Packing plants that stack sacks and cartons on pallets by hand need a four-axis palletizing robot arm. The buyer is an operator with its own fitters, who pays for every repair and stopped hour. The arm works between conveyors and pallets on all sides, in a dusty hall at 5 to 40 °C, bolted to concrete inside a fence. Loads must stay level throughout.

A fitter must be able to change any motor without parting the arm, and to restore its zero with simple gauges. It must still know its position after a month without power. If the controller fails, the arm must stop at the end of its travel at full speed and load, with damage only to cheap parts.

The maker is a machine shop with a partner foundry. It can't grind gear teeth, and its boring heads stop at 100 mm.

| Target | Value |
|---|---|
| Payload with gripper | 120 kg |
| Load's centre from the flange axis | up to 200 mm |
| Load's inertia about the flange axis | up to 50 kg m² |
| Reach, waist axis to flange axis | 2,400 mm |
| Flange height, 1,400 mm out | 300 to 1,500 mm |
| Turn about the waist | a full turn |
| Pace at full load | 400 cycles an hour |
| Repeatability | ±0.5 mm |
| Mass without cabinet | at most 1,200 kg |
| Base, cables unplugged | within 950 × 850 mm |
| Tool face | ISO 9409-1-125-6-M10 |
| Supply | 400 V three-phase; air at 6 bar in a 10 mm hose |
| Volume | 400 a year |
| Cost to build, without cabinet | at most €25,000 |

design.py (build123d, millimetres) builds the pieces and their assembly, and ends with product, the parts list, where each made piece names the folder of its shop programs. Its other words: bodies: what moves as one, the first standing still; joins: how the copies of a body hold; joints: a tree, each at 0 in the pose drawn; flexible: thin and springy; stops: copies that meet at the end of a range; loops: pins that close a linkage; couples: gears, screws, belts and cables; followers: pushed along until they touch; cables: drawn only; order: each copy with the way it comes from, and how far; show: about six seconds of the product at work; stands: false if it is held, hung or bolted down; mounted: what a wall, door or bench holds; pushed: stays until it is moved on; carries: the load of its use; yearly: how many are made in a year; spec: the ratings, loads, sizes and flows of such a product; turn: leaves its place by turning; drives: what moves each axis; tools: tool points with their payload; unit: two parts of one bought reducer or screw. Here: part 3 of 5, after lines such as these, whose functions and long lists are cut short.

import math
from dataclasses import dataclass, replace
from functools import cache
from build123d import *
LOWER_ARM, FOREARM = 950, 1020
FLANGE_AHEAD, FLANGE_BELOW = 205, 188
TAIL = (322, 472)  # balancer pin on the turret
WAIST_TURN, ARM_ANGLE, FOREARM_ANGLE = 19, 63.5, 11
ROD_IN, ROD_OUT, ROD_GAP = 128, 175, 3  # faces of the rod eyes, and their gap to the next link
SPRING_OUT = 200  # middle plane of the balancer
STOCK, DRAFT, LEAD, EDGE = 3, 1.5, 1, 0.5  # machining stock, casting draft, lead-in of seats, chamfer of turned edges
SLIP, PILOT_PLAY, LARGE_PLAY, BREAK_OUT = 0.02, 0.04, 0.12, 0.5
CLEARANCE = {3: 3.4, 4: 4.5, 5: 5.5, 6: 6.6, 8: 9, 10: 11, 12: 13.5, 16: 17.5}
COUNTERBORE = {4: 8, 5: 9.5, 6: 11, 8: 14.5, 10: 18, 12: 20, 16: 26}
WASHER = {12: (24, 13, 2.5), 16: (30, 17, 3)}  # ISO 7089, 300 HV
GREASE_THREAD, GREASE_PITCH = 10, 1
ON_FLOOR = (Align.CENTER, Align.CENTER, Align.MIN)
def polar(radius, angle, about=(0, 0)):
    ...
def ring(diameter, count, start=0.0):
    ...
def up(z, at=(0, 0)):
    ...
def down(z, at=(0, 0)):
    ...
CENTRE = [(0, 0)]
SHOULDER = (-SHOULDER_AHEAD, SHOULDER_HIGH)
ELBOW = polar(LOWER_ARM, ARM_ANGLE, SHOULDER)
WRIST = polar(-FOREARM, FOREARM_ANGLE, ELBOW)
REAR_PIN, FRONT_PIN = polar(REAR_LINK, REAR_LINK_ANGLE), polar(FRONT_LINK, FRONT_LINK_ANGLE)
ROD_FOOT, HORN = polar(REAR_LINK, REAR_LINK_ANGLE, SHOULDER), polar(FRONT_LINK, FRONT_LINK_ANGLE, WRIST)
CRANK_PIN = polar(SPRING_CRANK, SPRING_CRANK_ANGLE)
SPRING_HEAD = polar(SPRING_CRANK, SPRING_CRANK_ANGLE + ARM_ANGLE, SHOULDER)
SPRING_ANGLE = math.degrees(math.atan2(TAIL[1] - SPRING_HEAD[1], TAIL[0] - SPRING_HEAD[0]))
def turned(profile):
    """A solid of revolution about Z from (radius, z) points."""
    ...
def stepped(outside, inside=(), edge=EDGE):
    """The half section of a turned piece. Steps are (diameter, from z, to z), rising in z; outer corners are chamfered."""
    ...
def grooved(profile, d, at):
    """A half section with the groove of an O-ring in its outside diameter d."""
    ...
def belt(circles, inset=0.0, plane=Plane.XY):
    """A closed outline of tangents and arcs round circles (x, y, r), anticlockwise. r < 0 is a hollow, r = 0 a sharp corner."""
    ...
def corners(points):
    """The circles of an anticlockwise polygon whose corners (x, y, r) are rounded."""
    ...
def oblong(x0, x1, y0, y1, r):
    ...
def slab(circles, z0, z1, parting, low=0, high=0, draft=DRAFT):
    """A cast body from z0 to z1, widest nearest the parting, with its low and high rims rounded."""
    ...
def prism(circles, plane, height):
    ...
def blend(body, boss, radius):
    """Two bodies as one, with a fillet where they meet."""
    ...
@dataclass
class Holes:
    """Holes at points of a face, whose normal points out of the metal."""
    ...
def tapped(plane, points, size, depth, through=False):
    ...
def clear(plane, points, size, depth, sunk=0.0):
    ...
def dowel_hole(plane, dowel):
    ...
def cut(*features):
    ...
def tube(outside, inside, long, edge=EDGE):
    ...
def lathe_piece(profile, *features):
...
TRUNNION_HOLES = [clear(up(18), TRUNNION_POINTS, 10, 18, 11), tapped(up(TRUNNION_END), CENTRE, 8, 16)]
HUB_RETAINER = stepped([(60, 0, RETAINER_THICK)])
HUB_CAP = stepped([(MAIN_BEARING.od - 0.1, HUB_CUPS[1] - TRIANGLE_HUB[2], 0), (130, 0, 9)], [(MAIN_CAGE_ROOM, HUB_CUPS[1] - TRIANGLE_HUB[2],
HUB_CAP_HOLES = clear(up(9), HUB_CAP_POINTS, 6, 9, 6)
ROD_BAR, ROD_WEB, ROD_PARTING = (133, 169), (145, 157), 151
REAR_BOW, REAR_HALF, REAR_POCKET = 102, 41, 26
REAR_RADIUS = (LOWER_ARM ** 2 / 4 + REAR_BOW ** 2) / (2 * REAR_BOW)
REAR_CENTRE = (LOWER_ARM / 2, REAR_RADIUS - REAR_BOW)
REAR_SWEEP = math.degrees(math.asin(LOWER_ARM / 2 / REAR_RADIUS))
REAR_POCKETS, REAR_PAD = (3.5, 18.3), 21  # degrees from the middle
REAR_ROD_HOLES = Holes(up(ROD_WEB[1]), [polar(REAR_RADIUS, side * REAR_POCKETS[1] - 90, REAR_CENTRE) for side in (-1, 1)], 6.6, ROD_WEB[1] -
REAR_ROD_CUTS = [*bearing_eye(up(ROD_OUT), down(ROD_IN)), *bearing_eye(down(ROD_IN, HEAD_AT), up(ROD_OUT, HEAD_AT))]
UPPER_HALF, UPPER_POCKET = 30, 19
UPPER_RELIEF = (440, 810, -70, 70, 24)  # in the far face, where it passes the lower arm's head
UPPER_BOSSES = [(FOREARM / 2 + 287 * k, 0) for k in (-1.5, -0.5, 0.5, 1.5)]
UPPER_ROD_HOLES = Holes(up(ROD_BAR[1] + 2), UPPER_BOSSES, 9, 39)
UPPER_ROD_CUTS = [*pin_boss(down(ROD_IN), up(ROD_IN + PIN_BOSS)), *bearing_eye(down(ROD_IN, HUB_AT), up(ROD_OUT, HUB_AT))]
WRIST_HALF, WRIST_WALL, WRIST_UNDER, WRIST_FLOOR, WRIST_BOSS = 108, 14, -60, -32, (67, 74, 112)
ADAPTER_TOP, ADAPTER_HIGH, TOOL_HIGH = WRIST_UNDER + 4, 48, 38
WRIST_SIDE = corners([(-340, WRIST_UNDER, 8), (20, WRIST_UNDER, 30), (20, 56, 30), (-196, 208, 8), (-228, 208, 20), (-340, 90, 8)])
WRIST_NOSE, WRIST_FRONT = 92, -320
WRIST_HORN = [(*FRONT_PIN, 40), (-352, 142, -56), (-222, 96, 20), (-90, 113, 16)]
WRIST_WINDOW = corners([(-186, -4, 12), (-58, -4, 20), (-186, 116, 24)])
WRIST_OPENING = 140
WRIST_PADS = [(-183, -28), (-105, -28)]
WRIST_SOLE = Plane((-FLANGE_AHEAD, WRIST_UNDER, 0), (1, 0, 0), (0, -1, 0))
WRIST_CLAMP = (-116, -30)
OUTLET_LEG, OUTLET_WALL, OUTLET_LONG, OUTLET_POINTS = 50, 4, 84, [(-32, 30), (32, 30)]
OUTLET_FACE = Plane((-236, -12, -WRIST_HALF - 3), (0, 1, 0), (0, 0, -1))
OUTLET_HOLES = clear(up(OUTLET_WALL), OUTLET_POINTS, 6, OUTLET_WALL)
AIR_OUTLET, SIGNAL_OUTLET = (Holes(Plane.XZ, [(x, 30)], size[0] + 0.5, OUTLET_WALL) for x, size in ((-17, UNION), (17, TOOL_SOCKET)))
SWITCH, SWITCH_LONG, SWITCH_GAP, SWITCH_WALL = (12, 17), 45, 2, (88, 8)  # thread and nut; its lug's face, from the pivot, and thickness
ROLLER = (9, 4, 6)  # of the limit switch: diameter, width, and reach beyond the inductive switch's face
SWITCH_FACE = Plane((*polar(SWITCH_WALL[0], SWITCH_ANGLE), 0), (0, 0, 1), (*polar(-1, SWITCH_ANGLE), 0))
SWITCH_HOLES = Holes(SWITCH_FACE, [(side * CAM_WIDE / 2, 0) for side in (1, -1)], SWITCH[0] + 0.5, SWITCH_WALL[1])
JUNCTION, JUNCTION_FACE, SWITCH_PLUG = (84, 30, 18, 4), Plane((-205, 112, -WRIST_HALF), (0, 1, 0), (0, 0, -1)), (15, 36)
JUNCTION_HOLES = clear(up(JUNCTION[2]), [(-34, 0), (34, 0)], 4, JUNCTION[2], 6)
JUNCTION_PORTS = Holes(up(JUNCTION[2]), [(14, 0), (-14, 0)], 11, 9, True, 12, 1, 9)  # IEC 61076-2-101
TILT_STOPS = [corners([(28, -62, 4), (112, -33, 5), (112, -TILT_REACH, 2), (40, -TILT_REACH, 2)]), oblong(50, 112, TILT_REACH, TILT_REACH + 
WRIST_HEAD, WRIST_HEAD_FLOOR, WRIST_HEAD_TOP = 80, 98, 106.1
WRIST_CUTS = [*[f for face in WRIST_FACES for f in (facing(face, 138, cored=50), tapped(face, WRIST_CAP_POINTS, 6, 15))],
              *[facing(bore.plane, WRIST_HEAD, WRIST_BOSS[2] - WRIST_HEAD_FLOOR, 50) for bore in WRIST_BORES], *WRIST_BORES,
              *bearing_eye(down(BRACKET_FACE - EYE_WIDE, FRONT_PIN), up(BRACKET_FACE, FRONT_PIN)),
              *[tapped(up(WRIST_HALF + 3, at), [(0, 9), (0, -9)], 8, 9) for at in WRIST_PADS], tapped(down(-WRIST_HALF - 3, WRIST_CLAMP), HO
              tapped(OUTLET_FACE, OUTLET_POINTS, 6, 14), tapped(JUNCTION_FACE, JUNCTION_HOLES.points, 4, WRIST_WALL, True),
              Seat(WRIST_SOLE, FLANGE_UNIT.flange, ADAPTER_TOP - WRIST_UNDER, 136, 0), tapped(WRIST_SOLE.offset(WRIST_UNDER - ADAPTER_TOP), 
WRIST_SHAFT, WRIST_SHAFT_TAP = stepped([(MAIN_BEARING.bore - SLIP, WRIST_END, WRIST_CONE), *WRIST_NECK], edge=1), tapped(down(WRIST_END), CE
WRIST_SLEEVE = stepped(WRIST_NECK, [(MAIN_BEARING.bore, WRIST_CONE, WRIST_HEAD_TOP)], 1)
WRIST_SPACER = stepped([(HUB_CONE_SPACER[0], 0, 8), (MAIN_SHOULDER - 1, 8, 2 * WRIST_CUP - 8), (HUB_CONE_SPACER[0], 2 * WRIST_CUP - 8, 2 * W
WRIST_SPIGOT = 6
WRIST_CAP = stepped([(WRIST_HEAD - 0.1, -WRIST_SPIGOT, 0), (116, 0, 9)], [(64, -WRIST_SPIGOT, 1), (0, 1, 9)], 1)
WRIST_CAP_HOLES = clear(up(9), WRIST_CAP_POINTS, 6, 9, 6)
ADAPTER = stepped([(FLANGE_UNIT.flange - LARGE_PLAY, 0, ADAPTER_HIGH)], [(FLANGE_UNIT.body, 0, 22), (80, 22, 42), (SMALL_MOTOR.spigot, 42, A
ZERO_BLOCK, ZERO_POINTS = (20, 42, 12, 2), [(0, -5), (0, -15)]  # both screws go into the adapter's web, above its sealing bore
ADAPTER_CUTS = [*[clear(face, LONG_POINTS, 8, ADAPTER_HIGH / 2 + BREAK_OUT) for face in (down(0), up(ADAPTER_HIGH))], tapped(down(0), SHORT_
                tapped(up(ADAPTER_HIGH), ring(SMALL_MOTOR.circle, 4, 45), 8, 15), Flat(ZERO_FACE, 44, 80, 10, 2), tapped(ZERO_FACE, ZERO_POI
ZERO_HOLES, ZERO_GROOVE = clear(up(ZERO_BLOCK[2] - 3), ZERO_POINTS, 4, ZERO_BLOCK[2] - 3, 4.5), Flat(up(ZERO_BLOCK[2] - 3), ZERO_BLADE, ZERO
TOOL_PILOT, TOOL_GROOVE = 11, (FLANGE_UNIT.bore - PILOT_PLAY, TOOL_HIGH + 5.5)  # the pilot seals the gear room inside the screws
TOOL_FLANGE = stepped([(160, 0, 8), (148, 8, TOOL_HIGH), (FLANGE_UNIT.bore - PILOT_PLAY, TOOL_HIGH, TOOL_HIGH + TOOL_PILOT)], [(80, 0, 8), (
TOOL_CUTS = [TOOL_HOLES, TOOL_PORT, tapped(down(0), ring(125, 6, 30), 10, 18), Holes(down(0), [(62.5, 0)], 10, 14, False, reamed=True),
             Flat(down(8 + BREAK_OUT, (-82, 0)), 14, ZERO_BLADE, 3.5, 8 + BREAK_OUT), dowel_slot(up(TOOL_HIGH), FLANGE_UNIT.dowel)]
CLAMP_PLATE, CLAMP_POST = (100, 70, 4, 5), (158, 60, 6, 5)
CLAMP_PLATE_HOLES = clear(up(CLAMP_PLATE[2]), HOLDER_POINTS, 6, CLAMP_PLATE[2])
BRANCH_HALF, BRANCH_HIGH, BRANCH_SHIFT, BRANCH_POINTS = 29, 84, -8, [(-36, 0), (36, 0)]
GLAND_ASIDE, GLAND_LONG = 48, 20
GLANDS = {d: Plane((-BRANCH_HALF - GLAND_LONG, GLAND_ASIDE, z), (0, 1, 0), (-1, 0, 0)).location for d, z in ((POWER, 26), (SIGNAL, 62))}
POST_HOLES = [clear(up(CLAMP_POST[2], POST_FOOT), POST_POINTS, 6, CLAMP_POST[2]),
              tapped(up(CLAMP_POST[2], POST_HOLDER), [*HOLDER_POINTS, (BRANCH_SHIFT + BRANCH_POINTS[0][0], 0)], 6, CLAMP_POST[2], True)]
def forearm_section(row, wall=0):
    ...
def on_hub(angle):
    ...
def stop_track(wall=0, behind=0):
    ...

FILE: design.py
@cache
def forearm_skin():
    with BuildPart() as arm:
        add(Solid.make_loft([forearm_section(row) for row in FOREARM_ROWS]))
        for side in (1, -1):  # the flanks step in above a crease, toward the wrist
            add(Solid.make_loft([belt(FOREARM_CREASE, plane=up(side * z, (0, -drop))) for z, drop in ((FOREARM_HALF - 6, 0), (FOREARM_HALF + 6, 12))], ruled=True), mode=Mode.SUBTRACT)
        add(slab([(0, 0, TIP_R)], 2 - TIP_HALF, TIP_HALF - 2, 0, 4, 4))
        add(slab([(0, 0, TIP_BOSS)], -TIP_HALF - STOCK, TIP_HALF + STOCK, 0))
        fan = [(0, 0), *[polar(3 * CAM_R, SWITCH_ANGLE - angle) for angle in SLOW_BEYOND[::-1]]]
        add(slab([(0, 0, CAM_R)], 0, CAM_WIDE, 0, draft=1.1) & slab(corners([(*at, 2) for at in fan]), 0, CAM_WIDE, 0, draft=1.1))
        for angle, side in zip(STOP_BEYOND, (1, -1)):
            add(Rot(0, 0, SWITCH_ANGLE - angle) * slab(corners([(x, side * y, 2) for x, y in LIMIT_RAMP[::side]]), -CAM_WIDE, 0, 0, draft=1.1))
        half, wide = TILT_BUFFER[0] / 2 + 2, TILT_HALF + STOCK
        add(Rot(0, 0, TILT_ANGLE) * slab(oblong(TILT_R - half, TILT_R + half, -wide, wide, 3), TILT_OUTER, -58, 0))
        add(slab(FOREARM_EAR, -10, FOREARM_ZERO_FACE.origin.Z, 0, 2, 2))
        add(slab([(*HUB_AT, HUB_R)], -FOREARM_HALF - 1, HUB_FACE + 6, 0, 14))
        add(on_hub(ELBOW_OPEN) * slab(STOP_HORN, HORN_UNDER, HORN_TOP, 0, 2, 2))
        add(on_hub(ELBOW_OPEN) * slab(HORN_FOOT, HORN_UNDER, TRACK_FLOOR, 0, 2, 2))
        add(on_hub(ELBOW_CLOSED) * slab(TRACK_END, FOREARM_HALF - 8, HORN_TOP, 0, high=2))
        add(slab([(*HUB_AT, HUB_R + 2)], HUB_FACE + STOCK, 90, 0, draft=-20), mode=Mode.SUBTRACT)
        add(stop_track(), mode=Mode.SUBTRACT)
        add(slab(oblong(FOREARM - 94, FOREARM + 94, -94, 94, 24), HUB_MOTOR - STOCK, -60, 0))
        add(slab([(*at, 16) for at in FOREARM_PAD], 60, FOREARM_HALF + 3, 0, high=2))
        add(slab(FOREARM_DELTA, 60, FOREARM_HALF + 10, 0, high=4))
        for pad, points in ((FOREARM_CLAMP, HOLDER_POINTS), (FOREARM_POST, POST_POINTS)):
            add(pad.location * slab([(*at, 14) for at in points], -15, 0, -15, high=2))
    return arm.part


@cache
def forearm_room():
    with BuildPart() as room:
        add(Solid.make_loft([forearm_section(row, FOREARM_WALL) for row in FOREARM_ROWS[1:]]))
        add(prism([(*HUB_AT, HUB_R - 2)], up(-90), 180), mode=Mode.SUBTRACT)
        add(slab([(*HUB_AT, HUB_R + FOREARM_WALL)], HUB_FACE - 8, 90, 0, draft=-20), mode=Mode.SUBTRACT)
        add(stop_track(FOREARM_WALL, 34), mode=Mode.SUBTRACT)
        add(prism([(*polar(TILT_R, TILT_ANGLE), 34)], down(-48), 40), mode=Mode.SUBTRACT)  # behind the lug
        add(prism(oblong(*MOTOR_WINDOW), Plane.XZ.offset(-90), 50))
        add(slab(FOREARM_OVAL, -85, 85, 0, draft=1.1))
        add(slab(FOREARM_DELTA_HOLE, 50, 90, 0))
        add(slab([(690, 15, 34), (750, 15, 34)], -85, -50, 0))  # core opening
        add(slab([(*HUB_AT, 129)], HUB_ROOM, HUB_FACE + 5, 100, low=6))  # gear room
        add(slab([(*HUB_AT, 33)], -95, HUB_ROOM + 1, -95))
        add(slab([(0, 0, 33)], -85, 85, 0))
    return room.part


def make_forearm():
    with BuildPart() as arm:
        add(forearm_skin())
        add(forearm_room(), mode=Mode.SUBTRACT)
        cut(*FOREARM_CUTS)
    return arm.part


def bow(centre, radius, start, end, half):
    """A curved slot with round ends."""
    return [(*polar(radius, start, centre), half), (*centre, radius + half), (*polar(radius, end, centre), half), (*centre, half - radius)]


def pockets(circles, bar, web):
    """A pocket in each side of a bar, which leaves a web."""
    return [slab(circles, bar[0] - 1, web[0], bar[0] - 1, high=4, draft=8), slab(circles, web[1], bar[1] + 1, bar[1] + 1, low=4, draft=8)]


def opening(circles, z0, z1, parting):
    """A cast hole, narrowest at the parting."""
    return slab(circles, z0, z1, parting, draft=-2)


@cache
def triangle_skin():
    parting, (r, back, face) = sum(TRIANGLE_PLATE) / 2, TRIANGLE_HUB
    with BuildPart() as triangle:
        plate = slab(TRIANGLE, *TRIANGLE_PLATE, parting, 3, 3)
        for at in (REAR_PIN, FRONT_PIN):
            plate = blend(plate, slab([(*at, EYE_R)], TRIANGLE_BACK - STOCK, TRIANGLE_BACK + PIN_BOSS, parting, high=2.5), 3)
        add(plate)
        add(pockets(TRIANGLE_POCKET, TRIANGLE_PLATE, TRIANGLE_WEB), mode=Mode.SUBTRACT)
        add(blend(triangle.solid(), slab([(0, 0, r)], back - STOCK, face + STOCK, parting), 3), mode=Mode.REPLACE)
        add(opening(bow((0, 0), *TRIANGLE_SLOT), back, face, parting), mode=Mode.SUBTRACT)
        add(opening([(0, 0, 33)], back - 5, face + 5, parting), mode=Mode.SUBTRACT)
    return triangle.part


def make_triangle():
    with BuildPart() as triangle:
        add(triangle_skin())
        cut(*TRIANGLE_CUTS)
    return triangle.part


def with_eye(bar, at):
    eye = slab([(*at, EYE_R)], ROD_IN - STOCK, ROD_OUT + STOCK, ROD_PARTING)
    return blend(bar, eye, 3).cut(opening([(*at, EYE_CORED / 2 + 1)], ROD_IN - 5, ROD_OUT + 5, ROD_PARTING))


@cache
def rear_rod_skin():
    inner, outer = REAR_POCKETS
    with BuildPart() as rod:
        bar = slab(bow(REAR_CENTRE, REAR_RADIUS, -90 - REAR_SWEEP, REAR_SWEEP - 90, REAR_HALF), *ROD_BAR, ROD_PARTING, 4, 4)
        add(with_eye(with_eye(bar, (0, 0)), HEAD_AT))
        for start, end in ((-90 - outer, -90 - inner), (inner - 90, outer - 90)):
            add(pockets(bow(REAR_CENTRE, REAR_RADIUS, start, end, REAR_POCKET), ROD_BAR, ROD_WEB), mode=Mode.SUBTRACT)
        add(pockets([(LOWER_ARM / 2, -REAR_BOW, 20)], ROD_BAR, ROD_WEB), mode=Mode.SUBTRACT)
        add(Pos(*REAR_CENTRE) * Rot(0, 0, -REAR_PAD) * Pos(0, -REAR_RADIUS) * slab(oblong(-13, 13, -21, 21, 6), ROD_PARTING, ROD_BAR[1] + 2, ROD_PARTING, high=1.5))
    return rod.part


def make_rear_rod():
    with BuildPart() as rod:
        add(rear_rod_skin())
        cut(REAR_ROD_HOLES, *REAR_ROD_CUTS)
    return rod.part


@cache
def upper_rod_skin():
    with BuildPart() as rod:
        bar = slab([(0, 0, UPPER_HALF), (*HUB_AT, UPPER_HALF)], *ROD_BAR, ROD_PARTING, 4, 4)
        add(blend(with_eye(bar, HUB_AT), slab([(0, 0, EYE_R)], ROD_IN - STOCK, ROD_IN + PIN_BOSS, ROD_PARTING), 2.5))
        for (x0, _), (x1, _) in zip(UPPER_BOSSES, UPPER_BOSSES[1:]):
            add(pockets([(x0 + 44, 0, UPPER_POCKET), (x1 - 44, 0, UPPER_POCKET)], ROD_BAR, ROD_WEB), mode=Mode.SUBTRACT)
        add(slab(oblong(*UPPER_RELIEF), ROD_IN, ROD_WEB[0] + 1, 0, draft=45), mode=Mode.SUBTRACT)
        for at in UPPER_BOSSES:
            add(slab([(*at, 18)], ROD_PARTING, ROD_BAR[1] + 2, ROD_PARTING, high=1.5))
    return rod.part


def make_upper_rod():
    with BuildPart() as rod:
        add(upper_rod_skin())
        cut(UPPER_ROD_HOLES, *UPPER_ROD_CUTS)
    return rod.part


def wrist_plan(wall, y0, y1):
    """The housing seen from above, with its round nose."""
    half, nose = WRIST_HALF - wall, WRIST_NOSE - wall
    plan = corners([(WRIST_FRONT + wall, 0, 0), (WRIST_FRONT + wall + 4, -half, nose), (110, -half, 0), (110, half, 0), (WRIST_FRONT + wall + 4, half, nose)])
    return prism(plan, Plane.XZ.offset(-y1), y1 - y0)


def tilt_stops():
    return [Rot(0, 0, TILT_ANGLE + angle) * slab(plan, 1 - WRIST_BOSS[2], TILT_INNER, 0) for plan, angle in zip(TILT_STOPS, BUFFERS_AT)]


@cache
def wrist_skin():
    r, inner, outer = WRIST_BOSS
    with BuildPart() as housing:
        add(slab(WRIST_SIDE, -130, 130, 0) & wrist_plan(0, -100, 300))
        add(slab(WRIST_HORN, 82, WRIST_HALF + 1, 82, high=4))
        add(slab([(*FRONT_PIN, EYE_R + 1)], BRACKET_FACE - EYE_WIDE - STOCK, BRACKET_FACE + STOCK, 0))
        add(slab([(0, 0, r + 2)], -outer - STOCK, outer + STOCK, 0))
        add(tilt_stops()[0])
        for x, y in WRIST_PADS:
            add(slab([(x, y - 10, 13), (x, y + 10, 13)], 100, WRIST_HALF + 3, 0, high=2))
        add(OUTLET_FACE.location * slab([(*at, 12) for at in OUTLET_POINTS], -8, 0, -8, high=2))
        x, y = WRIST_CLAMP
        add(slab(oblong(x - 40, x + 40, y - 18, y + 18, 8), -WRIST_HALF - 3, -100, 0, 2))
    return housing.part

@cache
def wrist_room():
    r, inner, outer = WRIST_BOSS
    half = WRIST_OPENING / 2
    with BuildPart() as room:
        add(wrist_plan(WRIST_WALL, WRIST_FLOOR, 230))
        add(prism(oblong(-92, 140, WRIST_WALL - WRIST_HALF, WRIST_HALF - WRIST_WALL, 20), Plane.XZ, 100))
        for high, thick in ((13, SWITCH_WALL[1]), (-18, 20)):  # the switches' lug and its foot
            add(prism(oblong(-CAM_WIDE, CAM_WIDE, -high, 36, 5), SWITCH_FACE, -thick), mode=Mode.SUBTRACT)
        add(tilt_stops(), mode=Mode.SUBTRACT)
        for side in (up(inner), down(-inner)):
            add(prism([(0, 0, r + 4)], side, 40), mode=Mode.SUBTRACT)
        add(prism(WRIST_HORN, up(82), 40), mode=Mode.SUBTRACT)
        add(prism(oblong(-half, half, -half, half, 28), WRIST_SOLE.offset(-40), 60))
        add(slab(WRIST_WINDOW, -135, 135, 0, draft=1.1))
        add(slab([(0, 0, 28)], -140, 140, 0, draft=1.1))
        add(slab([(*FRONT_PIN, EYE_CORED / 2 + 3)], 60, 140, 0))
    return room.part


def make_wrist_housing():
    with BuildPart() as housing:
        add(wrist_skin())
        add(wrist_room(), mode=Mode.SUBTRACT)
        cut(*WRIST_CUTS, SWITCH_HOLES)
    return housing.part


# ================================================================ Turned, milled and cut pieces
def make_cable_tube():
    return lathe_piece(grooved(CABLE_TUBE, *TUBE_GROOVE), CABLE_TUBE_HOLES, CABLE_TUBE_DRAIN)


def make_stop_pin():
    return lathe_piece(STOP_PIN)


def make_stop_slider():
    return sheet_piece(SLIDER, *SLIDER_CUTS)


def crush_profile(d, long):
    return stepped([(d, 0, long)], [(0, 0, CRUSH_FLOOR), (CRUSH_BORE, CRUSH_FLOOR, long)])


def make_shoulder_crush_sleeve():
    return lathe_piece(crush_profile(*SHOULDER_CRUSH), CRUSH_HOLE)


def make_elbow_crush_sleeve():
    return lathe_piece(crush_profile(*ELBOW_CRUSH), CRUSH_HOLE)


def tooth_gaps(teeth, z0, z1):
    """The ring outside an involute spur gear of 20 degrees, with a tooth on +x."""
    pitch = MODULE * teeth / 2
    base, root, tip = pitch * math.cos(math.radians(20)), pitch - 1.25 * MODULE, pitch + 1.1 * MODULE
    roll = lambda r: math.degrees(math.sqrt(max(r * r / base ** 2 - 1, 0)) - math.acos(min(base / r, 1)))
    half = lambda r: 90 / teeth - math.degrees(BACKLASH / 2 / pitch) + roll(pitch) - roll(r)
    start, edges = max(base, root), []
    for k in range(teeth):
        point = lambda r, side, n=k: polar(r, 360 * n / teeth + side * half(r))
        for side in (-1, 1):
            edges.append(Edge.make_three_point_arc(point(start, side), point((start + tip) / 2 - 0.2, side), point(tip, side)))
            if start > root:
                edges.append(Edge.make_line(point(root, side), point(start, side)))
        edges += [Edge.make_line(point(tip, -1), point(tip, 1)), Edge.make_line(point(root, 1), point(root, -1, k + 1))]
    return Solid.extrude(Pos(0, 0, z0) * Face(Wire.make_circle(tip + 5), [Wire(edges)]), (0, 0, z1 - z0))


def keyway(motor, z0, z1):
    """DIN 6885 keyway of a hub, on +x."""
    wide, high, _, sunk = motor.key
    with Locations((0, 0, z0)):
        Box(motor.shaft[0] / 2 + high - sunk + 0.3, wide, z1 - z0, align=(Align.MIN, Align.CENTER, Align.MIN), mode=Mode.SUBTRACT)


def make_centre_gear():
    blank = lathe_piece(WHEEL, WHEEL_HOLES)
    with BuildPart() as gear:
        add(blank)
        add(tooth_gaps(WHEEL_TEETH, 0, WHEEL_WIDE), mode=Mode.SUBTRACT)
    return gear.part


def make_waist_pinion():
    blank = lathe_piece(PINION)
    with BuildPart() as gear:
        add(blank)
        add(tooth_gaps(PINION_TEETH, PINION_LONG - PINION_WIDE, PINION_LONG), mode=Mode.SUBTRACT)
        keyway(BIG_MOTOR, 0, PINION_LONG)
    return gear.part


def make_pinion_washer():
    return lathe_piece(PINION_WASHER, PINION_WASHER_HOLE)


def make_balancer_pin():
    return lathe_piece(SPRING_PIN, SPRING_PIN_HOLES)


def make_balancer_spacer():
    return lathe_piece(tube(*SPRING_SPACER))


def make_rod_cone_spacer():
    return lathe_piece(tube(*ROD_CONE_SPACER, SPACER_EDGE))


def make_rod_cup_spacer():
    return lathe_piece(tube(*ROD_CUP_SPACER, SPACER_EDGE))


def make_hub_cone_spacer():
    return lathe_piece(tube(*HUB_CONE_SPACER, SPACER_EDGE))


def make_hub_cup_spacer():
    return lathe_piece(tube(*HUB_CUP_SPACER, SPACER_EDGE))


def make_rod_pin():
    return lathe_piece(ROD_PIN, *ROD_PIN_HOLES)


def make_rod_retainer():
    return lathe_piece(ROD_RETAINER, ROD_RETAINER_HOLE)


def make_rod_cap():
    return lathe_piece(ROD_CAP, ROD_CAP_HOLES)


def make_trunnion():
    return lathe_piece(TRUNNION, *TRUNNION_HOLES)


def make_hub_retainer():
    return lathe_piece(HUB_RETAINER, ROD_RETAINER_HOLE)


def make_hub_cap():
    return lathe_piece(HUB_CAP, HUB_CAP_HOLES)


def make_wrist_shaft():
    return lathe_piece(WRIST_SHAFT, WRIST_SHAFT_TAP)


def make_wrist_sleeve():
    return lathe_piece(WRIST_SLEEVE)


def make_wrist_spacer():
    return lathe_piece(WRIST_SPACER)


def make_wrist_cap():
    return lathe_piece(WRIST_CAP, WRIST_CAP_HOLES)


def make_wrist_adapter():
    return lathe_piece(ADAPTER, *ADAPTER_CUTS)


def make_tool_flange():
    return lathe_piece(grooved(TOOL_FLANGE, *TOOL_GROOVE), *TOOL_CUTS)


def make_zero_pin():
    return lathe_piece(ZERO_PIN)


def make_zero_block():
    return sheet_piece(ZERO_BLOCK, ZERO_GROOVE, ZERO_HOLES)


def make_connector_panel():
    return sheet_piece(PANEL, *PANEL_CUTS)


def make_box_gasket():
    return sheet_piece(BOX_GASKET, *BOX_GASKET_CUTS)


def make_battery_cover():
    return sheet_piece(COVER, COVER_HOLES)


def make_cover_gasket():
    return sheet_piece(COVER_GASKET, *COVER_GASKET_CUTS)


def make_name_plate():
    return sheet_piece(NAME_PLATE)


def make_clamp_plate():
    return sheet_piece(CLAMP_PLATE, CLAMP_PLATE_HOLES)


def make_clamp_post():
    return sheet_piece(CLAMP_POST, *POST_HOLES)


def make_grip_plate():
    return sheet_piece(GRIP_PLATE, GRIP_WINDOW, GRIP_HOLES)


def make_outlet_bracket():
    with BuildPart() as bracket:
        with BuildSketch(Plane.YZ):
            Rectangle(OUTLET_LEG, OUTLET_WALL, align=Align.MIN)
            Rectangle(OUTLET_WALL, OUTLET_LEG, align=Align.MIN)
        extrude(amount=OUTLET_LONG / 2, both=True)
        cut(OUTLET_HOLES, AIR_OUTLET, SIGNAL_OUTLET)
    return bracket.part


def make_battery_board():
    return sheet_piece(BOARD, BOARD_HOLES, CELL_HOLES)


# ================================================================ Bought units
def carrier_taps(unit):
    return [tapped(down(0), points, size, 1.75 * size) for size, points in unit.carrier_screws]


def case_holes(unit):
    return clear(down(unit.front), unit.case_points, unit.case_screw, unit.back - unit.front)


def main_races(unit, play):
    """Steps between carrier and case: the two main bearings, with a shoulder between them."""
    third = unit.length / 3
    return [(unit.carrier + play, unit.neck, third + play / 2), (0.92 * unit.carrier + play, third + play / 2, 2 * third - play / 2),
            (0.96 * unit.carrier + play, 2 * third - play / 2, unit.length - GEAR_STAGE + play)]


def face_groove(plane, bore):
    return plane.location * turned(stepped([(bore + 2 * GROOVE[0], -GROOVE[1], 0)], [(bore - 0.2, -GROOVE[1], 0)], 0))


def pilot_ring_at(unit):
    return unit.back + 8


def make_o_ring(bore):
    with BuildPart() as o_ring:
        Torus((bore + CORD) / 2, CORD / 2)
    return o_ring.part


def make_reducer_case(unit):
    """The pin ring, with the cycloidal discs and spur gears as one plate."""
    pilot, (z0, z1) = unit.body - LARGE_PLAY, (pilot_ring_at(unit) + way * GROOVE[0] / 2 for way in (-1, 1))
    outside = [(unit.body, unit.neck, unit.front), (unit.flange, unit.front, unit.back), (pilot, unit.back, z0), (unit.body - 2 * GROOVE[1], z0, z1), (pilot, z1, unit.length)]
    races = main_races(unit, 0.1)
    return lathe_piece(stepped(outside, [*races, (unit.bore, races[-1][2], unit.length)]), case_holes(unit))


def make_reducer_carrier(unit):
    first, *rest = [(d - PILOT_PLAY, z0, z1) for d, z0, z1 in main_races(unit, 0)]
    end = rest[-1][2]
    blank = lathe_piece(stepped([(first[0], 0, first[2]), *rest], [(unit.bore, 0, end - 6), (unit.bore + 13, end - 6, end)], 1), *carrier_taps(unit))
    with BuildPart() as carrier:
        add(blank)
        if unit.dowel:
            cut(dowel_hole(down(0), unit.dowel))
        if unit is not FLANGE_UNIT:
            add(face_groove(down(0), WAIST_RING if unit is WAIST_UNIT else FACE_RING), mode=Mode.SUBTRACT)
    return carrier.part


INPUT_TAPS = tapped(up(INPUT_TOP), WHEEL_POINTS, 8, 16)


def make_input_sleeve():
    """The hollow input of the waist reducer; its ball bearing is a collar."""
    (outside, inside), journal, collar = INPUT_SLEEVE, WAIST_UNIT.bore - 0.06, WAIST_UNIT.length - GEAR_STAGE
    steps = [(journal, 70, collar - 6), (WAIST_UNIT.bore + 12, collar - 6, collar), (journal, collar, 120), (outside - PILOT_PLAY, 120, INPUT_TOP)]
    return lathe_piece(stepped(steps, [(inside, 70, INPUT_TOP)]), INPUT_TAPS)


def make_input_gear(motor, size):
    (d, reach), (shaft, end) = size, motor.shaft
    blank = lathe_piece(stepped([(d, 2 * SHAFT_COLLAR, reach)], [(shaft, 2 * SHAFT_COLLAR, end), (CLEARANCE[motor.end_screw], end, end + GEAR_WEB), (COUNTERBORE[motor.end_screw] + 4, end + GEAR_WEB, reach)]))
    with BuildPart() as gear:
        add(blank)
        keyway(motor, 0, end)
    return gear.part


def motor_holes(motor):
    return clear(down(-motor.flange), ring(motor.circle, 4, 45), motor.screw, motor.flange)


def motor_sockets(motor):
    """Faces of the power and the encoder socket."""
    return [Rot(0, 0, turn) * Plane((-x, 0, -z), (0, 0, 1), (-1, 0, 0)).location for x, z, turn in
            ((motor.square / 2 + SOCKET_HIGH, 0.6 * motor.case, 0), (motor.signal_out, motor.case + motor.brake[1] + motor.encoder[1] / 2, motor.signal_turn))]


def socket(face, plug, length):
    with Locations(face):
        Cylinder(plug / 2 - 1, length, align=(Align.CENTER, Align.CENTER, Align.MAX))
        Hole(plug / 2 - 4, SOCKET_HIGH - 1)


def socket_thread(face, plug):
    return [{"male": False, "d": plug - 8, "pitch": 1, "from": list(face.position), "to": list((face * Pos(0, 0, 1 - SOCKET_HIGH)).position)}]


def stator_size(motor):
    return 0.8 * motor.square, 0.5 * motor.square, 25 - motor.case, -motor.flange - 15


def make_motor_case(motor):
    outside, _, z0, z1 = stator_size(motor)
    with BuildPart() as case:
        with BuildSketch():
            Rectangle(motor.square, motor.square)
            Circle(motor.across / 2, mode=Mode.INTERSECT)
        extrude(amount=-motor.flange)
        with BuildSketch():
            Rectangle(motor.square, motor.square)
            Rectangle(motor.circle - 2.4 * motor.screw, motor.circle - 2.4 * motor.screw, 45, mode=Mode.INTERSECT)
        extrude(amount=-motor.case)
        chamfer(case.edges().group_by(Axis.Z)[0], 5)
        Cylinder((motor.spigot - PILOT_PLAY) / 2, SHAFT_COLLAR - 0.5, align=ON_FLOOR)
        socket(motor_sockets(motor)[0], motor.plug, SOCKET_HIGH)
        with Locations((0, 0, z0)):
            Cylinder(outside / 2, z1 - z0, align=ON_FLOOR, mode=Mode.SUBTRACT)
        Hole(motor.shaft[0] / 2 + 5.03)
        add(face_groove(up(0), FACE_RING), mode=Mode.SUBTRACT)
        cut(motor_holes(motor))
    return case.part


def make_motor_stator(motor):
    outside, inside, z0, z1 = stator_size(motor)
    return lathe_piece(stepped([(outside, z0, z1)], [(inside, z0, z1)], 6))


def shaft_tap(motor):
    return tapped(up(motor.shaft[1]), CENTRE, motor.end_screw, 2.2 * motor.end_screw)


def key_place(motor):
    _, _, long, sunk = motor.key
    return Plane((motor.shaft[0] / 2 - sunk, 0, motor.shaft[1] - 5 - long / 2), (0, 0, 1), (1, 0, 0))


def make_key(motor):
    wide, high, long, _ = motor.key
    with BuildPart() as key:
        with BuildSketch():
            SlotOverall(long, wide)
        extrude(amount=high)
    return key.part


def make_motor_rotor(motor):
    (_, inside, z0, z1), (shaft, end) = stator_size(motor), motor.shaft
    blank = lathe_piece(stepped([(shaft - 5, 8 - motor.case - motor.brake[1], -motor.case + 1), (shaft + 10, -motor.case + 1, z0 + 0.1), (inside - 1.5, z0 + 0.1, z1 - 0.1),
                                 (shaft + 10, z1 - 0.1, SHAFT_COLLAR), (shaft - 0.02, SHAFT_COLLAR, end)]), shaft_tap(motor))
    key = key_place(motor).location * make_key(motor)
    with BuildPart() as rotor:
        add(blank)
        add(key, mode=Mode.SUBTRACT)
    return rotor.part


def make_motor_brake(motor):
    d, long = motor.brake
    return lathe_piece(stepped([(d, -long, 0)], [(0, -long, 6 - long), (motor.shaft[0] - 4, 6 - long, 0)], 2))


def encoder_place(motor):
    return Pos(0, 0, -motor.case - motor.brake[1])


def encoder_socket(motor):
    return encoder_place(motor).inverse() * motor_sockets(motor)[1]


def make_motor_encoder(motor):
    d, long = motor.encoder
    with BuildPart() as encoder:
        Cylinder(d / 2, long, align=(Align.CENTER, Align.CENTER, Align.MAX))
        fillet(encoder.edges().group_by(Axis.Z)[0], 2.5)
        socket(encoder_socket(motor), SIGNAL_PLUG, motor.signal_out)
    return encoder.part


def plug_outlet(d):
    return Plane((PLUG_LONG, 0, d / 2 + 4), (0, 1, 0), (1, 0, 0)).location


def make_angle_plug(d):
    with BuildPart() as plug:
        Cylinder(d / 2 - 4, SOCKET_HIGH - 2, align=(Align.CENTER, Align.CENTER, Align.MAX))
        Cylinder(d / 2, d + 5, align=ON_FLOOR)
        fillet(plug.edges().group_by(Axis.Z)[-1], 2)
        with Locations(plug_outlet(d)):
            Cylinder(d / 2 - 3, PLUG_LONG, align=(Align.CENTER, Align.CENTER, Align.MAX))
    return plug.part


def raceway(bearing, z):
    small, large = bearing.track
    return (small + (large - small) * z / bearing.cup) / 2


def make_bearing_cup(bearing):
    r = bearing.od / 2
    return lathe_piece([(raceway(bearing, 0), 0), (r - 0.6, 0), (r, 0.6), (r, bearing.cup), (raceway(bearing, bearing.cup), bearing.cup)])


def make_bearing_cone(bearing):
    """Inner ring, with its rollers and their cage as one cone."""
    r, rollers = bearing.bore / 2, [(raceway(bearing, z) - 0.03, z) for z in (1.5, bearing.cup - 0.3)]
    cage = [(bearing.track[1] / 2 - 0.8, bearing.cup), (bearing.track[1] / 2 - 0.8, bearing.width - 1), (r + 7, bearing.width - 1)]
    return lathe_piece([(r, 0), (r + 3.5, 0), (r + 3.5, 1.5), *rollers, *cage, (r + 7, bearing.width), (r + 1, bearing.width), (r, bearing.width - 1)])


def make_spherical_outer(bearing):
    with BuildPart() as outer:
        add(Pos(0, 0, -bearing.cup / 2) * turned(tube(bearing.od, bearing.bore, bearing.cup)))
        Sphere(bearing.track[1] / 2, mode=Mode.SUBTRACT)
    return outer.part


def make_spherical_inner(bearing):
    with BuildPart() as inner:
        add(Pos(0, 0, -bearing.width / 2) * turned(tube(bearing.od, bearing.bore, bearing.width)))
        Sphere((bearing.track[1] - PILOT_PLAY) / 2, mode=Mode.INTERSECT)
    return inner.part


def make_circlip():
    (thick, wide, lug), r = CIRCLIP, CIRCLIP_GROOVE[0] / 2
    with BuildPart() as clip:
        with BuildSketch():
            Circle(r)
            with Locations((1, 0)):
                Circle(r - wide + 1, mode=Mode.SUBTRACT)
            Polygon((0, 0), polar(2 * r, -20), polar(2 * r, 20), align=None, mode=Mode.SUBTRACT)
            with Locations([polar(r - lug / 2 - 0.1, angle) for angle in (-20, 20)]):
                Circle(lug / 2 - 0.1)
                Circle(1.25, mode=Mode.SUBTRACT)
        extrude(amount=thick)
    return clip.part


def make_shaft_seal(size):
    r, outer, wide = size[0] / 2, size[1] / 2, size[2]
    return lathe_piece([(r + 1.2, 0), (outer - 0.5, 0), (outer, 0.5), (outer, wide - 0.5), (outer - 0.5, wide), (outer - 1.7, wide), (outer - 1.7, 2), (r + 2.6, 2), (r + 2.6, wide - 0.5),
                        (r + 1.2, wide - 0.5), (r, 0.72 * wide), (r + 1.2, 2)])


def make_stop_buffer():
    return lathe_piece(stepped([(CRUSH_BORE + 0.6, -BUFFER_STEM, 0), (BUFFER_CAP[0], 0, BUFFER_CAP[1])]))


def make_pad(size):
    with BuildPart() as pad:
        Box(*size, align=ON_FLOOR)
    return pad.part


def make_washer(size):
    return lathe_piece(tube(*WASHER[size], 0))


def make_dowel(d, long):
    """ISO 2338."""
    return lathe_piece(stepped([(d, 0, long)], edge=d / 10))


def make_overtravel_switch():
    return lathe_piece(stepped([(SWITCH[0], -SWITCH_LONG, 0)]))


def make_limit_switch():
    """With its plunger and roller at rest, as one piece."""
    d, wide, out = ROLLER
    body = lathe_piece(stepped([(SWITCH[0], -SWITCH_LONG, -out), (d - 1, -out, 0)]))
    with BuildPart() as switch:
        add(body)
        with Locations((0, 0, out - d / 2)):
            Cylinder(d / 2, wide, rotation=(0, 90, 0))
    return switch.part


def make_switch_junction():
    """Without its contacts."""
    return sheet_piece(JUNCTION, JUNCTION_HOLES, JUNCTION_PORTS)


def make_switch_plug():
    d, long = SWITCH_PLUG
    return lathe_piece(stepped([(JUNCTION_PORTS.thread, 1 - JUNCTION_PORTS.depth, 0), (d, 0, 12), (d - 3, 12, long - 8), (7, long - 8, long)]))


BARREL_HOLES = clear(up(BARREL_FLANGE[1]), BARREL_POINTS, 8, BARREL_FLANGE[1])
PISTON, GAS_ROOM = (70, 30), 90
CHARGING_PORT = Holes(Plane((BARREL[0] / 2, 0, 50), (0, 1, 0), (1, 0, 0)), CENTRE, 9, 8, False)  # its valve lies below


def make_balancer_barrel():
    room_end = GAS_ROOM + SPRING_LONGEST - SPRING_SHORTEST + PISTON[1]
    return lathe_piece(stepped([(60 - PILOT_PLAY, -4, 0), (BARREL_FLANGE[0], 0, BARREL_FLANGE[1]), (BARREL[0], BARREL_FLANGE[1], BARREL[1]), (BARREL_NOSE[0], BARREL[1], BARREL_NOSE[1])],
                               [(0, -4, 20), (PISTON[0] - 10, 20, GAS_ROOM), (PISTON[0] + 0.1, GAS_ROOM, room_end), (PISTON_ROD + 0.1, room_end, BARREL_NOSE[1])], 1.5), BARREL_HOLES, CHARGING_PORT)


def make_balancer_rod():
    long = SPRING_SHORTEST - BARREL_AT - GAS_ROOM
    with BuildPart() as rod:
        Cylinder(SPRING_EYE_R, SPRING_EYE_WIDE)
        chamfer(rod.edges().filter_by(GeomType.CIRCLE), 2)
        with Locations(Plane.YZ.offset(-long)):
            Cylinder(PISTON_ROD / 2, long - 35, align=ON_FLOOR)
            Cylinder(PISTON[0] / 2, PISTON[1], align=ON_FLOOR)
        cut(*SPRING_BEARING_SEAT)
    return rod.part


def hexagon_socket(z, across, depth):
    extrude(up(z) * Face(Wire.make_polygon(ring(across / math.cos(math.radians(30)), 6))), -depth, mode=Mode.SUBTRACT)


@cache
def make_screw(size, long):
    """ISO 4762."""
    head, key = {3: (5.5, 2.5), 4: (7, 3), 5: (8.5, 4), 6: (10, 5), 8: (13, 6), 10: (16, 8), 12: (18, 10), 16: (24, 14)}[size]
    with BuildPart() as screw:
        add(turned([(0, -long), (size / 2 - 0.4, -long), (size / 2, 0.4 - long), (size / 2, 0), (head / 2, 0), (head / 2, 0.9 * size), (head / 2 - 0.1 * size, size), (0, size)]))
        hexagon_socket(size, key, 0.55 * size)
    return screw.part


@cache
def make_countersunk_screw(size, long):
    """ISO 10642."""
    with BuildPart() as screw:
        add(turned([(0, -long), (0.4 * size, -long), (size / 2, 0.1 * size - long), (size / 2, -0.62 * size), (1.12 * size, 0), (0, 0)]))
        hexagon_socket(0, {8: 5, 12: 8}[size], 0.4 * size)
    return screw.part


SHOULDER_SCREW_L = 70  # shoulder length, +0.25 / 0
SHOULDER_SCREW_M = 12  # thread, major diameter
SHOULDER_SCREW_PITCH = 1.75  # thread pitch
SHOULDER_SCREW_B = 18  # thread length below the shoulder, neck included
SHOULDER_SCREW_NECK = 9.57  # neck diameter between thread and shoulder
SHOULDER_SCREW_NECKW = 3.5  # neck length, without thread
SHOULDER_SCREW_RELIEF = 2  # grinding relief under the head, where the shoulder doesn't guide
SHOULDER_SCREW_HEAD = 24  # head diameter
SHOULDER_SCREW_K = 10  # head height
SHOULDER_SCREW_HEX = 8  # hexagon socket, across flats
SHOULDER_SCREW_SOCKET = 6.6  # socket depth


def make_shoulder_screw_screw():
    down = (Align.CENTER, Align.CENTER, Align.MAX)
    with BuildPart() as screw:
        with Locations((0, 0, SHOULDER_SCREW_L + SHOULDER_SCREW_K)):
            Cylinder(SHOULDER_SCREW_HEAD / 2, SHOULDER_SCREW_K, align=down)
        chamfer(screw.edges().group_by(Axis.Z)[-1], 0.04 * SHOULDER_SCREW_HEAD)
        with BuildSketch(Plane.XY.offset(SHOULDER_SCREW_L + SHOULDER_SCREW_K)):
            RegularPolygon(SHOULDER_SCREW_HEX / 2, 6, major_radius=False)
        extrude(amount=-SHOULDER_SCREW_SOCKET, mode=Mode.SUBTRACT)
        with Locations((0, 0, SHOULDER_SCREW_L)):
            Cylinder(0.47 * SHOULDER_SCREW_D, SHOULDER_SCREW_RELIEF, align=down)
        with Locations((0, 0, SHOULDER_SCREW_L - SHOULDER_SCREW_RELIEF)):
            Cylinder(SHOULDER_SCREW_D / 2, SHOULDER_SCREW_L - SHOULDER_SCREW_RELIEF, align=down)  # the ground shoulder
        chamfer(screw.edges().group_by(Axis.Z)[0], 0.03 * SHOULDER_SCREW_D)
        Cylinder(SHOULDER_SCREW_NECK / 2, SHOULDER_SCREW_NECKW, align=down)
        with Locations((0, 0, -SHOULDER_SCREW_NECKW)):
            Cylinder(SHOULDER_SCREW_M / 2, SHOULDER_SCREW_B - SHOULDER_SCREW_NECKW, align=down)  # the thread, at its major diameter
        chamfer(screw.edges().group_by(Axis.Z)[0], 0.6 * SHOULDER_SCREW_PITCH)
    return screw.part


GREASE_NIPPLE_D = 10  # thread, major diameter
GREASE_NIPPLE_DEEP = 5.5  # length of the thread
GREASE_NIPPLE_AF = 11  # hexagon, across flats
GREASE_NIPPLE_BODY = 3  # height of the hexagon
GREASE_NIPPLE_ANGLE = 0  # the head's lean from the thread's axis
GREASE_NIPPLE_Z = 3  # height at which the head's axis leaves the thread's
GREASE_NIPPLE_OUT = 0  # along the head's axis to its foot
GREASE_NIPPLE_HEAD = 6.5  # diameter of the head's bead, which the coupler grips


def make_grease_nipple_nipple():
    lean = math.radians(GREASE_NIPPLE_ANGLE)
    along = (math.sin(lean), 0, math.cos(lean))
    with BuildPart() as nipple:
        Cylinder(GREASE_NIPPLE_D / 2, GREASE_NIPPLE_DEEP, align=(Align.CENTER, Align.CENTER, Align.MAX))
        chamfer(nipple.edges().group_by(Axis.Z)[0], 0.6)
        with BuildSketch():
            RegularPolygon(GREASE_NIPPLE_AF / 2, 6, major_radius=False, rotation=30)  # a flat faces +x
        extrude(amount=GREASE_NIPPLE_BODY)
        with BuildSketch(Plane(origin=(0, 0, GREASE_NIPPLE_Z), x_dir=(along[2], 0, -along[0]), z_dir=(0, -1, 0))):  # half the head
            f = GREASE_NIPPLE_OUT
            Polygon((0, 0), (3, 0), (3, f), (2.45, f + 1.4), (2.45, f + 2.8), (GREASE_NIPPLE_HEAD / 2, f + 3.8), (GREASE_NIPPLE_HEAD / 2, f + 4.9), (1.6, f + 7.5), (0, f + 7.5), align=None)
        revolve(axis=Axis((0, 0, GREASE_NIPPLE_Z), along))
        with Locations(Plane(origin=(0, 0, GREASE_NIPPLE_Z), x_dir=(along[2], 0, -along[0]), z_dir=along).offset(GREASE_NIPPLE_OUT + 7.5)):
            Cylinder(1, 1, mode=Mode.SUBTRACT)
            with Locations((0, 0, -0.9)):
                Sphere(0.9)  # the ball that closes it
        with Locations((0, 0, -GREASE_NIPPLE_DEEP)):
            Cylinder(1.25, GREASE_NIPPLE_DEEP + GREASE_NIPPLE_Z, align=(Align.CENTER, Align.CENTER, Align.MIN), mode=Mode.SUBTRACT)
    return nipple.part


def make_drain_plug():
    with BuildPart() as plug:
        add(turned(stepped([(GREASE_THREAD, -8, 0), (14, 0, 3)])))
        hexagon_socket(3, 5, 5)
    return plug.part


def make_drain_elbow():
    long, _, high = DRAIN_OUTLET.position
    with BuildPart() as elbow:
        add(turned(stepped([(GREASE_THREAD, -8, 0), (13, 0, 10), (17, 10, high + 9)])))
        with BuildSketch():
            RegularPolygon(7, 6, major_radius=False)
        extrude(amount=9)
        with Locations(DRAIN_OUTLET):
            Cylinder(7.5, long, align=(Align.CENTER, Align.CENTER, Align.MAX))
            CounterBoreHole(AIR_BORE / 2 - 0.25, HOSE / 2, HOSE_SEAT, long)
        with Locations(down(-8)):
            Hole(AIR_BORE / 2, high + 12)
    return elbow.part


HEXAGON_STANDOFF_M = 3  # thread, major diameter
HEXAGON_STANDOFF_L = 10  # length
HEXAGON_STANDOFF_AF = 5.5  # width across flats
HEXAGON_STANDOFF_DEPTH = 5.0  # thread depth from each end; half of L where it runs right through

def make_hexagon_standoff_standoff():
    up = (Align.CENTER, Align.CENTER, Align.MIN)
    with BuildPart() as standoff:
        Cylinder(0.59 * HEXAGON_STANDOFF_AF, HEXAGON_STANDOFF_L, align=up)
        chamfer(standoff.edges().filter_by(GeomType.CIRCLE), 0.08 * HEXAGON_STANDOFF_AF)  # turned ends, which cut the hexagon's corners
        with BuildSketch():
            RegularPolygon(HEXAGON_STANDOFF_AF / 2, 6, major_radius=False, rotation=30)
        extrude(amount=HEXAGON_STANDOFF_L, mode=Mode.INTERSECT)
        with Locations((0, 0, 0), (0, 0, HEXAGON_STANDOFF_L - HEXAGON_STANDOFF_DEPTH)):
            Cylinder(HEXAGON_STANDOFF_M / 2, HEXAGON_STANDOFF_DEPTH, align=up, mode=Mode.SUBTRACT)  # threads, at their major diameter
    return standoff.part


SOCKET_HOLES, HOLDER_HOLES, FITTING_HOLES = clear(up(5), SOCKET_POINTS, 4, 5), clear(up(6), HOLDER_POINTS, 6, 6), clear(up(6), FITTING_POINTS, 6, 6)
BRANCH_HOLES, SOCKET_INSERT = clear(up(6), BRANCH_POINTS, 6, 6), 22
LEVER_WIDE, LEVER_PIVOT, LEVER_GRIP, LEVER_HOOK = 57, (30, 17, 6), (62, 38, 5), (32, 42, 5)
CLAMP_HOLES = clear(down(0), CLAMP_POINTS, 6, CLAMP_HALF[2], 6)


def make_panel_socket():
    """With its two locking levers shut, as one piece."""
    with BuildPart() as housing:
        for end in (Plane.YZ, Plane.YZ.rotated((0, 0, 180))):
            add(prism([LEVER_PIVOT, LEVER_GRIP, LEVER_HOOK], end.offset(2 - LEVER_WIDE / 2), LEVER_WIDE - 4))
        Box(LEVER_WIDE - 12, 200, 200, mode=Mode.SUBTRACT)
        for end in (Plane.YZ, Plane.YZ.rotated((0, 0, 180))):
            for y, z, r in (LEVER_PIVOT, LEVER_GRIP):
                add(prism([(y, z, r - 1)], end.offset(-LEVER_WIDE / 2), LEVER_WIDE))
        with BuildSketch():
            RectangleRounded(44, 113, 4)
        extrude(amount=5)
        with BuildSketch():
            RectangleRounded(43, 93, 5)
        extrude(amount=28)
        with BuildSketch():
            RectangleRounded(34, 83, 3)
        extrude(amount=-SOCKET_INSERT)
        with BuildSketch(up(28)):
            RectangleRounded(35, 85, 3)
        extrude(amount=-14, mode=Mode.SUBTRACT)
        cut(SOCKET_HOLES)
    return housing.part


def grommet(steps, points):
    blank = lathe_piece(stepped(steps, edge=1))
    with BuildPart() as grip:
        add(blank)
        for line, at in points.items():
            with Locations(at):
                Hole(HARNESS.get(line, EARTH_LEAD) / 2)
    return grip.part


GRIP_STEPS = [(GRIP_BORE + GRIP_SQUEEZE, 0, GRIP_PLATE[2]), (GRIP_BORE + 10, GRIP_PLATE[2], GRIP_HIGH)]


def make_cable_grip():
    return grommet(GRIP_STEPS, WAIST_POINTS)


def make_box_grommet():
    return grommet([(GRIP_BORE + 2 * GRIP_LIP, -GRIP_LIP, 0), *GRIP_STEPS], GROMMET_POINTS)


def make_harness_insert():
    half, rim = CLAMP_HALF[1] / 2, CLAMP_BORE + 8
    return grommet([(rim, -half - INSERT_RIM, -half), (CLAMP_BORE + GRIP_SQUEEZE, -half, half), (rim, half, half + INSERT_RIM)], BUNDLE_POINTS)


def make_harness_clamp():
    """One of its two halves."""
    return sheet_piece(CLAMP_HALF, CLAMP_HOLES, Holes(Plane.XZ.offset(CLAMP_HALF[1] / 2), [(0, CLAMP_HIGH)], CLAMP_BORE, CLAMP_HALF[1]))


def make_union():
    (d, across), (back, front) = UNION, UNION_ENDS
    body = lathe_piece(stepped([(d - 3, back, back + 6), (d, back + 6, front - 6), (d - 3, front - 6, front)],
                               [(HOSE, back, back + HOSE_SEAT), (AIR_BORE, back + HOSE_SEAT, front - HOSE_SEAT), (HOSE, front - HOSE_SEAT, front)]))
    with BuildPart() as union:
        add(body)
        with BuildSketch():
            RegularPolygon(across / 2, 6, major_radius=False)
            Circle(d / 2 - 1, mode=Mode.SUBTRACT)
        extrude(amount=6)
    return union.part


def make_tool_socket():
    """Shell and insert as one, without the contacts."""
    blank = lathe_piece(stepped([(20, TOOL_SOCKET_ENDS[0], -OUTLET_WALL), (TOOL_SOCKET[0], -OUTLET_WALL, TOOL_SOCKET_ENDS[1])]))
    with BuildPart() as shell:
        add(blank)
        with BuildSketch(up(TOOL_SOCKET_ENDS[1])):
            Circle(6)
            Circle(4.2, mode=Mode.SUBTRACT)
        extrude(amount=-9, mode=Mode.SUBTRACT)
    return shell.part


def make_lock_nut(d, across):
    with BuildPart() as nut:
        with BuildSketch():
            RegularPolygon(across / 2, 6, major_radius=False)
            Circle(d / 2, mode=Mode.SUBTRACT)
        extrude(amount=NUT_HIGH)
    return nut.part


LUG_BARREL, LUG_LONG, LUG_THICK, WASHER_THICK = 5.6, 18, 1, 0.7  # the earth joint


def make_toothed_washer():
    """Pressed flat, without its teeth."""
    return lathe_piece(stepped([(11, 0, WASHER_THICK)], [(6.4, 0, WASHER_THICK)], 0))


def make_earth_lug():
    with BuildPart() as lug:
        with BuildSketch():
            Circle(6)
            Rectangle(LUG_LONG - 5, LUG_BARREL - 1, align=(Align.MIN, Align.CENTER))
            Circle(3.2, mode=Mode.SUBTRACT)
        extrude(amount=LUG_THICK)
        with BuildSketch(Plane.YZ.offset(LUG_LONG)):
            with Locations((0, LUG_BARREL / 2 + 0.1)):
                Circle(LUG_BARREL / 2)
                Circle(LUG_BARREL / 2 - LUG_THICK, mode=Mode.SUBTRACT)
        extrude(amount=-6)
    return lug.part


def make_sleeve_holder(play=0):
    with BuildPart() as holder:
        with BuildSketch():
            RectangleRounded(72, 32, 5)
        extrude(amount=6)
        with BuildSketch(Plane.YZ):
            Rectangle(32, HOLDER_HIGH, align=(Align.CENTER, Align.MIN))
            with Locations((0, HOLDER_HIGH)):
                RectangleRounded(SLEEVE + 14, SLEEVE + 14, 16)
                Circle((SLEEVE + play) / 2, mode=Mode.SUBTRACT)
        extrude(amount=20, both=True)
        cut(HOLDER_HOLES)
    return holder.part


def make_sleeve_branch():
    """Its two halves as one."""
    plan = lambda wall: oblong(wall - BRANCH_HALF, BRANCH_HALF - wall, wall - BRANCH_HALF, GLAND_ASIDE + 19 - wall, 7 - wall)
    with BuildPart() as branch:
        with BuildSketch():
            RectangleRounded(88, 32, 5)
        extrude(amount=6)
        add(prism(plan(0), up(0), BRANCH_HIGH))
        fillet(branch.edges().group_by(Axis.Z)[-1], 4)
        add(prism(plan(4), up(6), BRANCH_HIGH - 14), mode=Mode.SUBTRACT)
        cut(*[Holes(mouth, CENTRE, SLEEVE, 10) for mouth in (up(BRANCH_HIGH), Plane((-BRANCH_HALF, 0, HOLDER_HIGH), (0, 1, 0), (-1, 0, 0)))], BRANCH_HOLES)
        for d, mouth in GLANDS.items():
            with BuildSketch(Plane(mouth)):
                RegularPolygon(d / 2 + 5, 6, major_radius=False, rotation=30)
            extrude(amount=-GLAND_LONG - 1)
            cut(Holes(Plane(mouth), CENTRE, d, GLAND_LONG + 6))
    return branch.part


def make_sleeve_elbow():
    """Its two halves as one."""
    with BuildPart() as elbow:
        with BuildSketch():
            RectangleRounded(76, 72, 8)
        extrude(amount=6)
        with BuildSketch():
            with Locations((-9, 0)):
                RectangleRounded(66, 46, 8)
        extrude(amount=FITTING_HIGH + 26)
        with BuildSketch(Plane.YZ.offset(-38)):
            with Locations((0, FITTING_HIGH)):
                RectangleRounded(SLEEVE + 22, SLEEVE + 18, 16)
        extrude(amount=38 - FITTING_LONG)
        with BuildSketch(Plane.YZ.offset(-10)):
            with Locations((0, FITTING_HIGH)):
                Circle(SLEEVE / 2 + 0.5)
        extrude(amount=-FITTING_LONG, mode=Mode.SUBTRACT)
        Box(40, 40, FITTING_HIGH + 22, align=ON_FLOOR, mode=Mode.SUBTRACT)
        cut(FITTING_HOLES)
    return elbow.part


# ================================================================ Places
def side(at, angle=0.0, out=0.0):
    return Plane.XZ.location * Pos(*at, out) * Rot(0, 0, angle)


def face_up(z, at=(0, 0)):
    return up(z, at).location


def face_down(z, at=(0, 0)):
    return down(z, at).location


BASE = Rot(0, 0, -WAIST_TURN)
ARM, FORE, TRI, HAND = side(SHOULDER, ARM_ANGLE), side(WRIST, FOREARM_ANGLE), side(ELBOW), side(WRIST)
BRACKET, REAR, UPPER = side(ROD_FOOT), side(ROD_FOOT, ARM_ANGLE), side(HORN, FOREARM_ANGLE)
SPRING, FORK = side(SPRING_HEAD, SPRING_ANGLE, SPRING_OUT), side(TAIL, 0, SPRING_OUT)
SPRING_PINS = [ARM * face_up(SPRING_OUT + FORK_WIDE / 2, CRANK_PIN), FORK * face_down(-FORK_WIDE / 2)]
TOOL = Pos(WRIST[0] - FLANGE_AHEAD, 0, WRIST[1] - FLANGE_BELOW)
WAIST_CASE, FLANGE_CASE = Pos(0, 0, WAIST_SEAT), TOOL * Pos(0, 0, TOOL_HIGH)
SHOULDER_CASE, ELBOW_CASE = ARM * face_up(-CARRIER_Y), FORE * face_down(HEAD_SEAT, HUB_AT)
ADAPTER_AT = FLANGE_CASE * Pos(0, 0, FLANGE_UNIT.back)
INPUT_AT = WAIST_CASE * Rot(0, 0, WAIST_MOTOR_ANGLE + 180 / WHEEL_TEETH)
WHEEL_AT = INPUT_AT * Pos(0, 0, INPUT_TOP - WHEEL_RECESS)
MOTORS = [(face_down(MOTOR_PAD, WAIST_MOTOR_AT), BIG_MOTOR), (side(SHOULDER, 180, -SHOULDER_MOTOR_Y), BIG_MOTOR),
          (FORE * face_up(HUB_MOTOR, HUB_AT), ELBOW_MOTOR), (ADAPTER_AT * Pos(0, 0, ADAPTER_HIGH) * Rot(0, 180, 0), SMALL_MOTOR)]
M1, M2, M3, M4 = [at for at, _ in MOTORS]
ROTOR_1 = M1 * Rot(0, 0, 180 - WAIST_MOTOR_ANGLE)
WASHER_AT = ROTOR_1 * Pos(0, 0, SHAFT_COLLAR + PINION_LONG)
POWER_PLUGS = [at * motor_sockets(motor)[0] * Rot(0, 0, turn) for (at, motor), turn in zip(MOTORS, (0, 0, 20, 90))]
SIGNAL_PLUGS = [at * motor_sockets(motor)[1] * Rot(0, 0, turn) for (at, motor), turn in zip(MOTORS, (25, -25, -25, -58))]
# The four rod pivots, on the link that holds the pin and on the link that holds the bearings
PINS = [BRACKET * face_up(BRACKET_FACE), TRI * face_down(TRIANGLE_BACK, REAR_PIN), TRI * face_down(TRIANGLE_BACK, FRONT_PIN), UPPER * face_down(ROD_IN)]
EYES = [REAR * face_up(BRACKET_FACE), REAR * face_down(TRIANGLE_BACK, HEAD_AT), UPPER * face_down(TRIANGLE_BACK, HUB_AT), HAND * face_down(ROD_IN, FRONT_PIN)]
ROD_RETAINERS, ROD_CAPS = [at * face_up(ROD_CONES[1]) for at in PINS], [at * face_up(ROD_CAP_AT) for at in EYES]
TRUNNION_AT, HUB_RETAINER_AT, HUB_CAP_AT = ARM * face_up(TRUNNION_SEAT, HEAD_AT), ARM * face_up(HUB_CONES[1], HEAD_AT), TRI * face_up(TRIANGLE_HUB[2])
WRIST_SIDES = [HAND, HAND * face_down(0)]
PAIR = [face_down(-PAIR_GAP / 2), face_up(PAIR_GAP / 2)]
MAIN_BEARINGS = [TRI * Pos(0, 0, HUB_PAIR) * at for at in PAIR] + [at * face_up(WRIST_CUP) for at in WRIST_SIDES]
WRIST_CAPS, WRIST_RETAINER_AT = [at * face_up(WRIST_HEAD_TOP + WRIST_SPIGOT) for at in WRIST_SIDES], HAND * face_down(-WRIST_HEAD_TOP)
SWITCH_LUGS, JUNCTION_AT = [HAND * at for at in SWITCH_HOLES.places()], HAND * JUNCTION_FACE.location
SWITCHES, SWITCH_PLUGS = [at * Pos(0, 0, SWITCH_WALL[0] - CAM_R - SWITCH_GAP) for at in SWITCH_LUGS], [JUNCTION_AT * at for at in JUNCTION_PORTS.places()]
SHOULDER_SLEEVES, ELBOW_SLEEVES = ([ARM * face.location for face in faces] for faces in (SHOULDER_STOPS, ELBOW_STOPS))
BUFFERS = [at * Pos(0, 0, long) for places, (_, long) in ((SHOULDER_SLEEVES, SHOULDER_CRUSH), (ELBOW_SLEEVES, ELBOW_CRUSH)) for at in places]
SLIDER_AT = BASE * face_up(STOP_FLOOR, STOP_AT) * Pos(0, SLIDER_LEFT)
PANEL_AT = BASE * PANEL_MOUTH.offset(-PANEL_SUNK).location
PANEL_SOCKETS = [PANEL_AT * face_up(PANEL[2], at) for at in SOCKETS]
TERMINAL_PLACE, COVER_AT = PANEL_AT * face_down(-GASKET_GAP, TERMINAL_AT), PANEL_AT * face_up(PANEL[2] + GASKET_GAP, HATCH_AT)
SQUEEZED = face_down((GASKET_THICK - GASKET_GAP) / 2)  # a gasket under its lid
BOARD_PLACE, GROMMET_AT = TERMINAL_PLACE * face_down(CELL_ROOM[2] - STANDOFF, (CELL_ROOM[0], 0)), TERMINAL_PLACE * face_up(SOCKET_ROOM[2], (SOCKET_ROOM[0], 0))
BOX_SIDE = BASE * Pos(NAME_PLATE_AT[0], -BOX_HALF, BASE_HIGH) * Rot(90 - math.degrees(math.atan2(4, BASE_HIGH - BASE_UNDER)), 0, 0) * Pos(0, NAME_PLATE_AT[1] - BASE_HIGH)
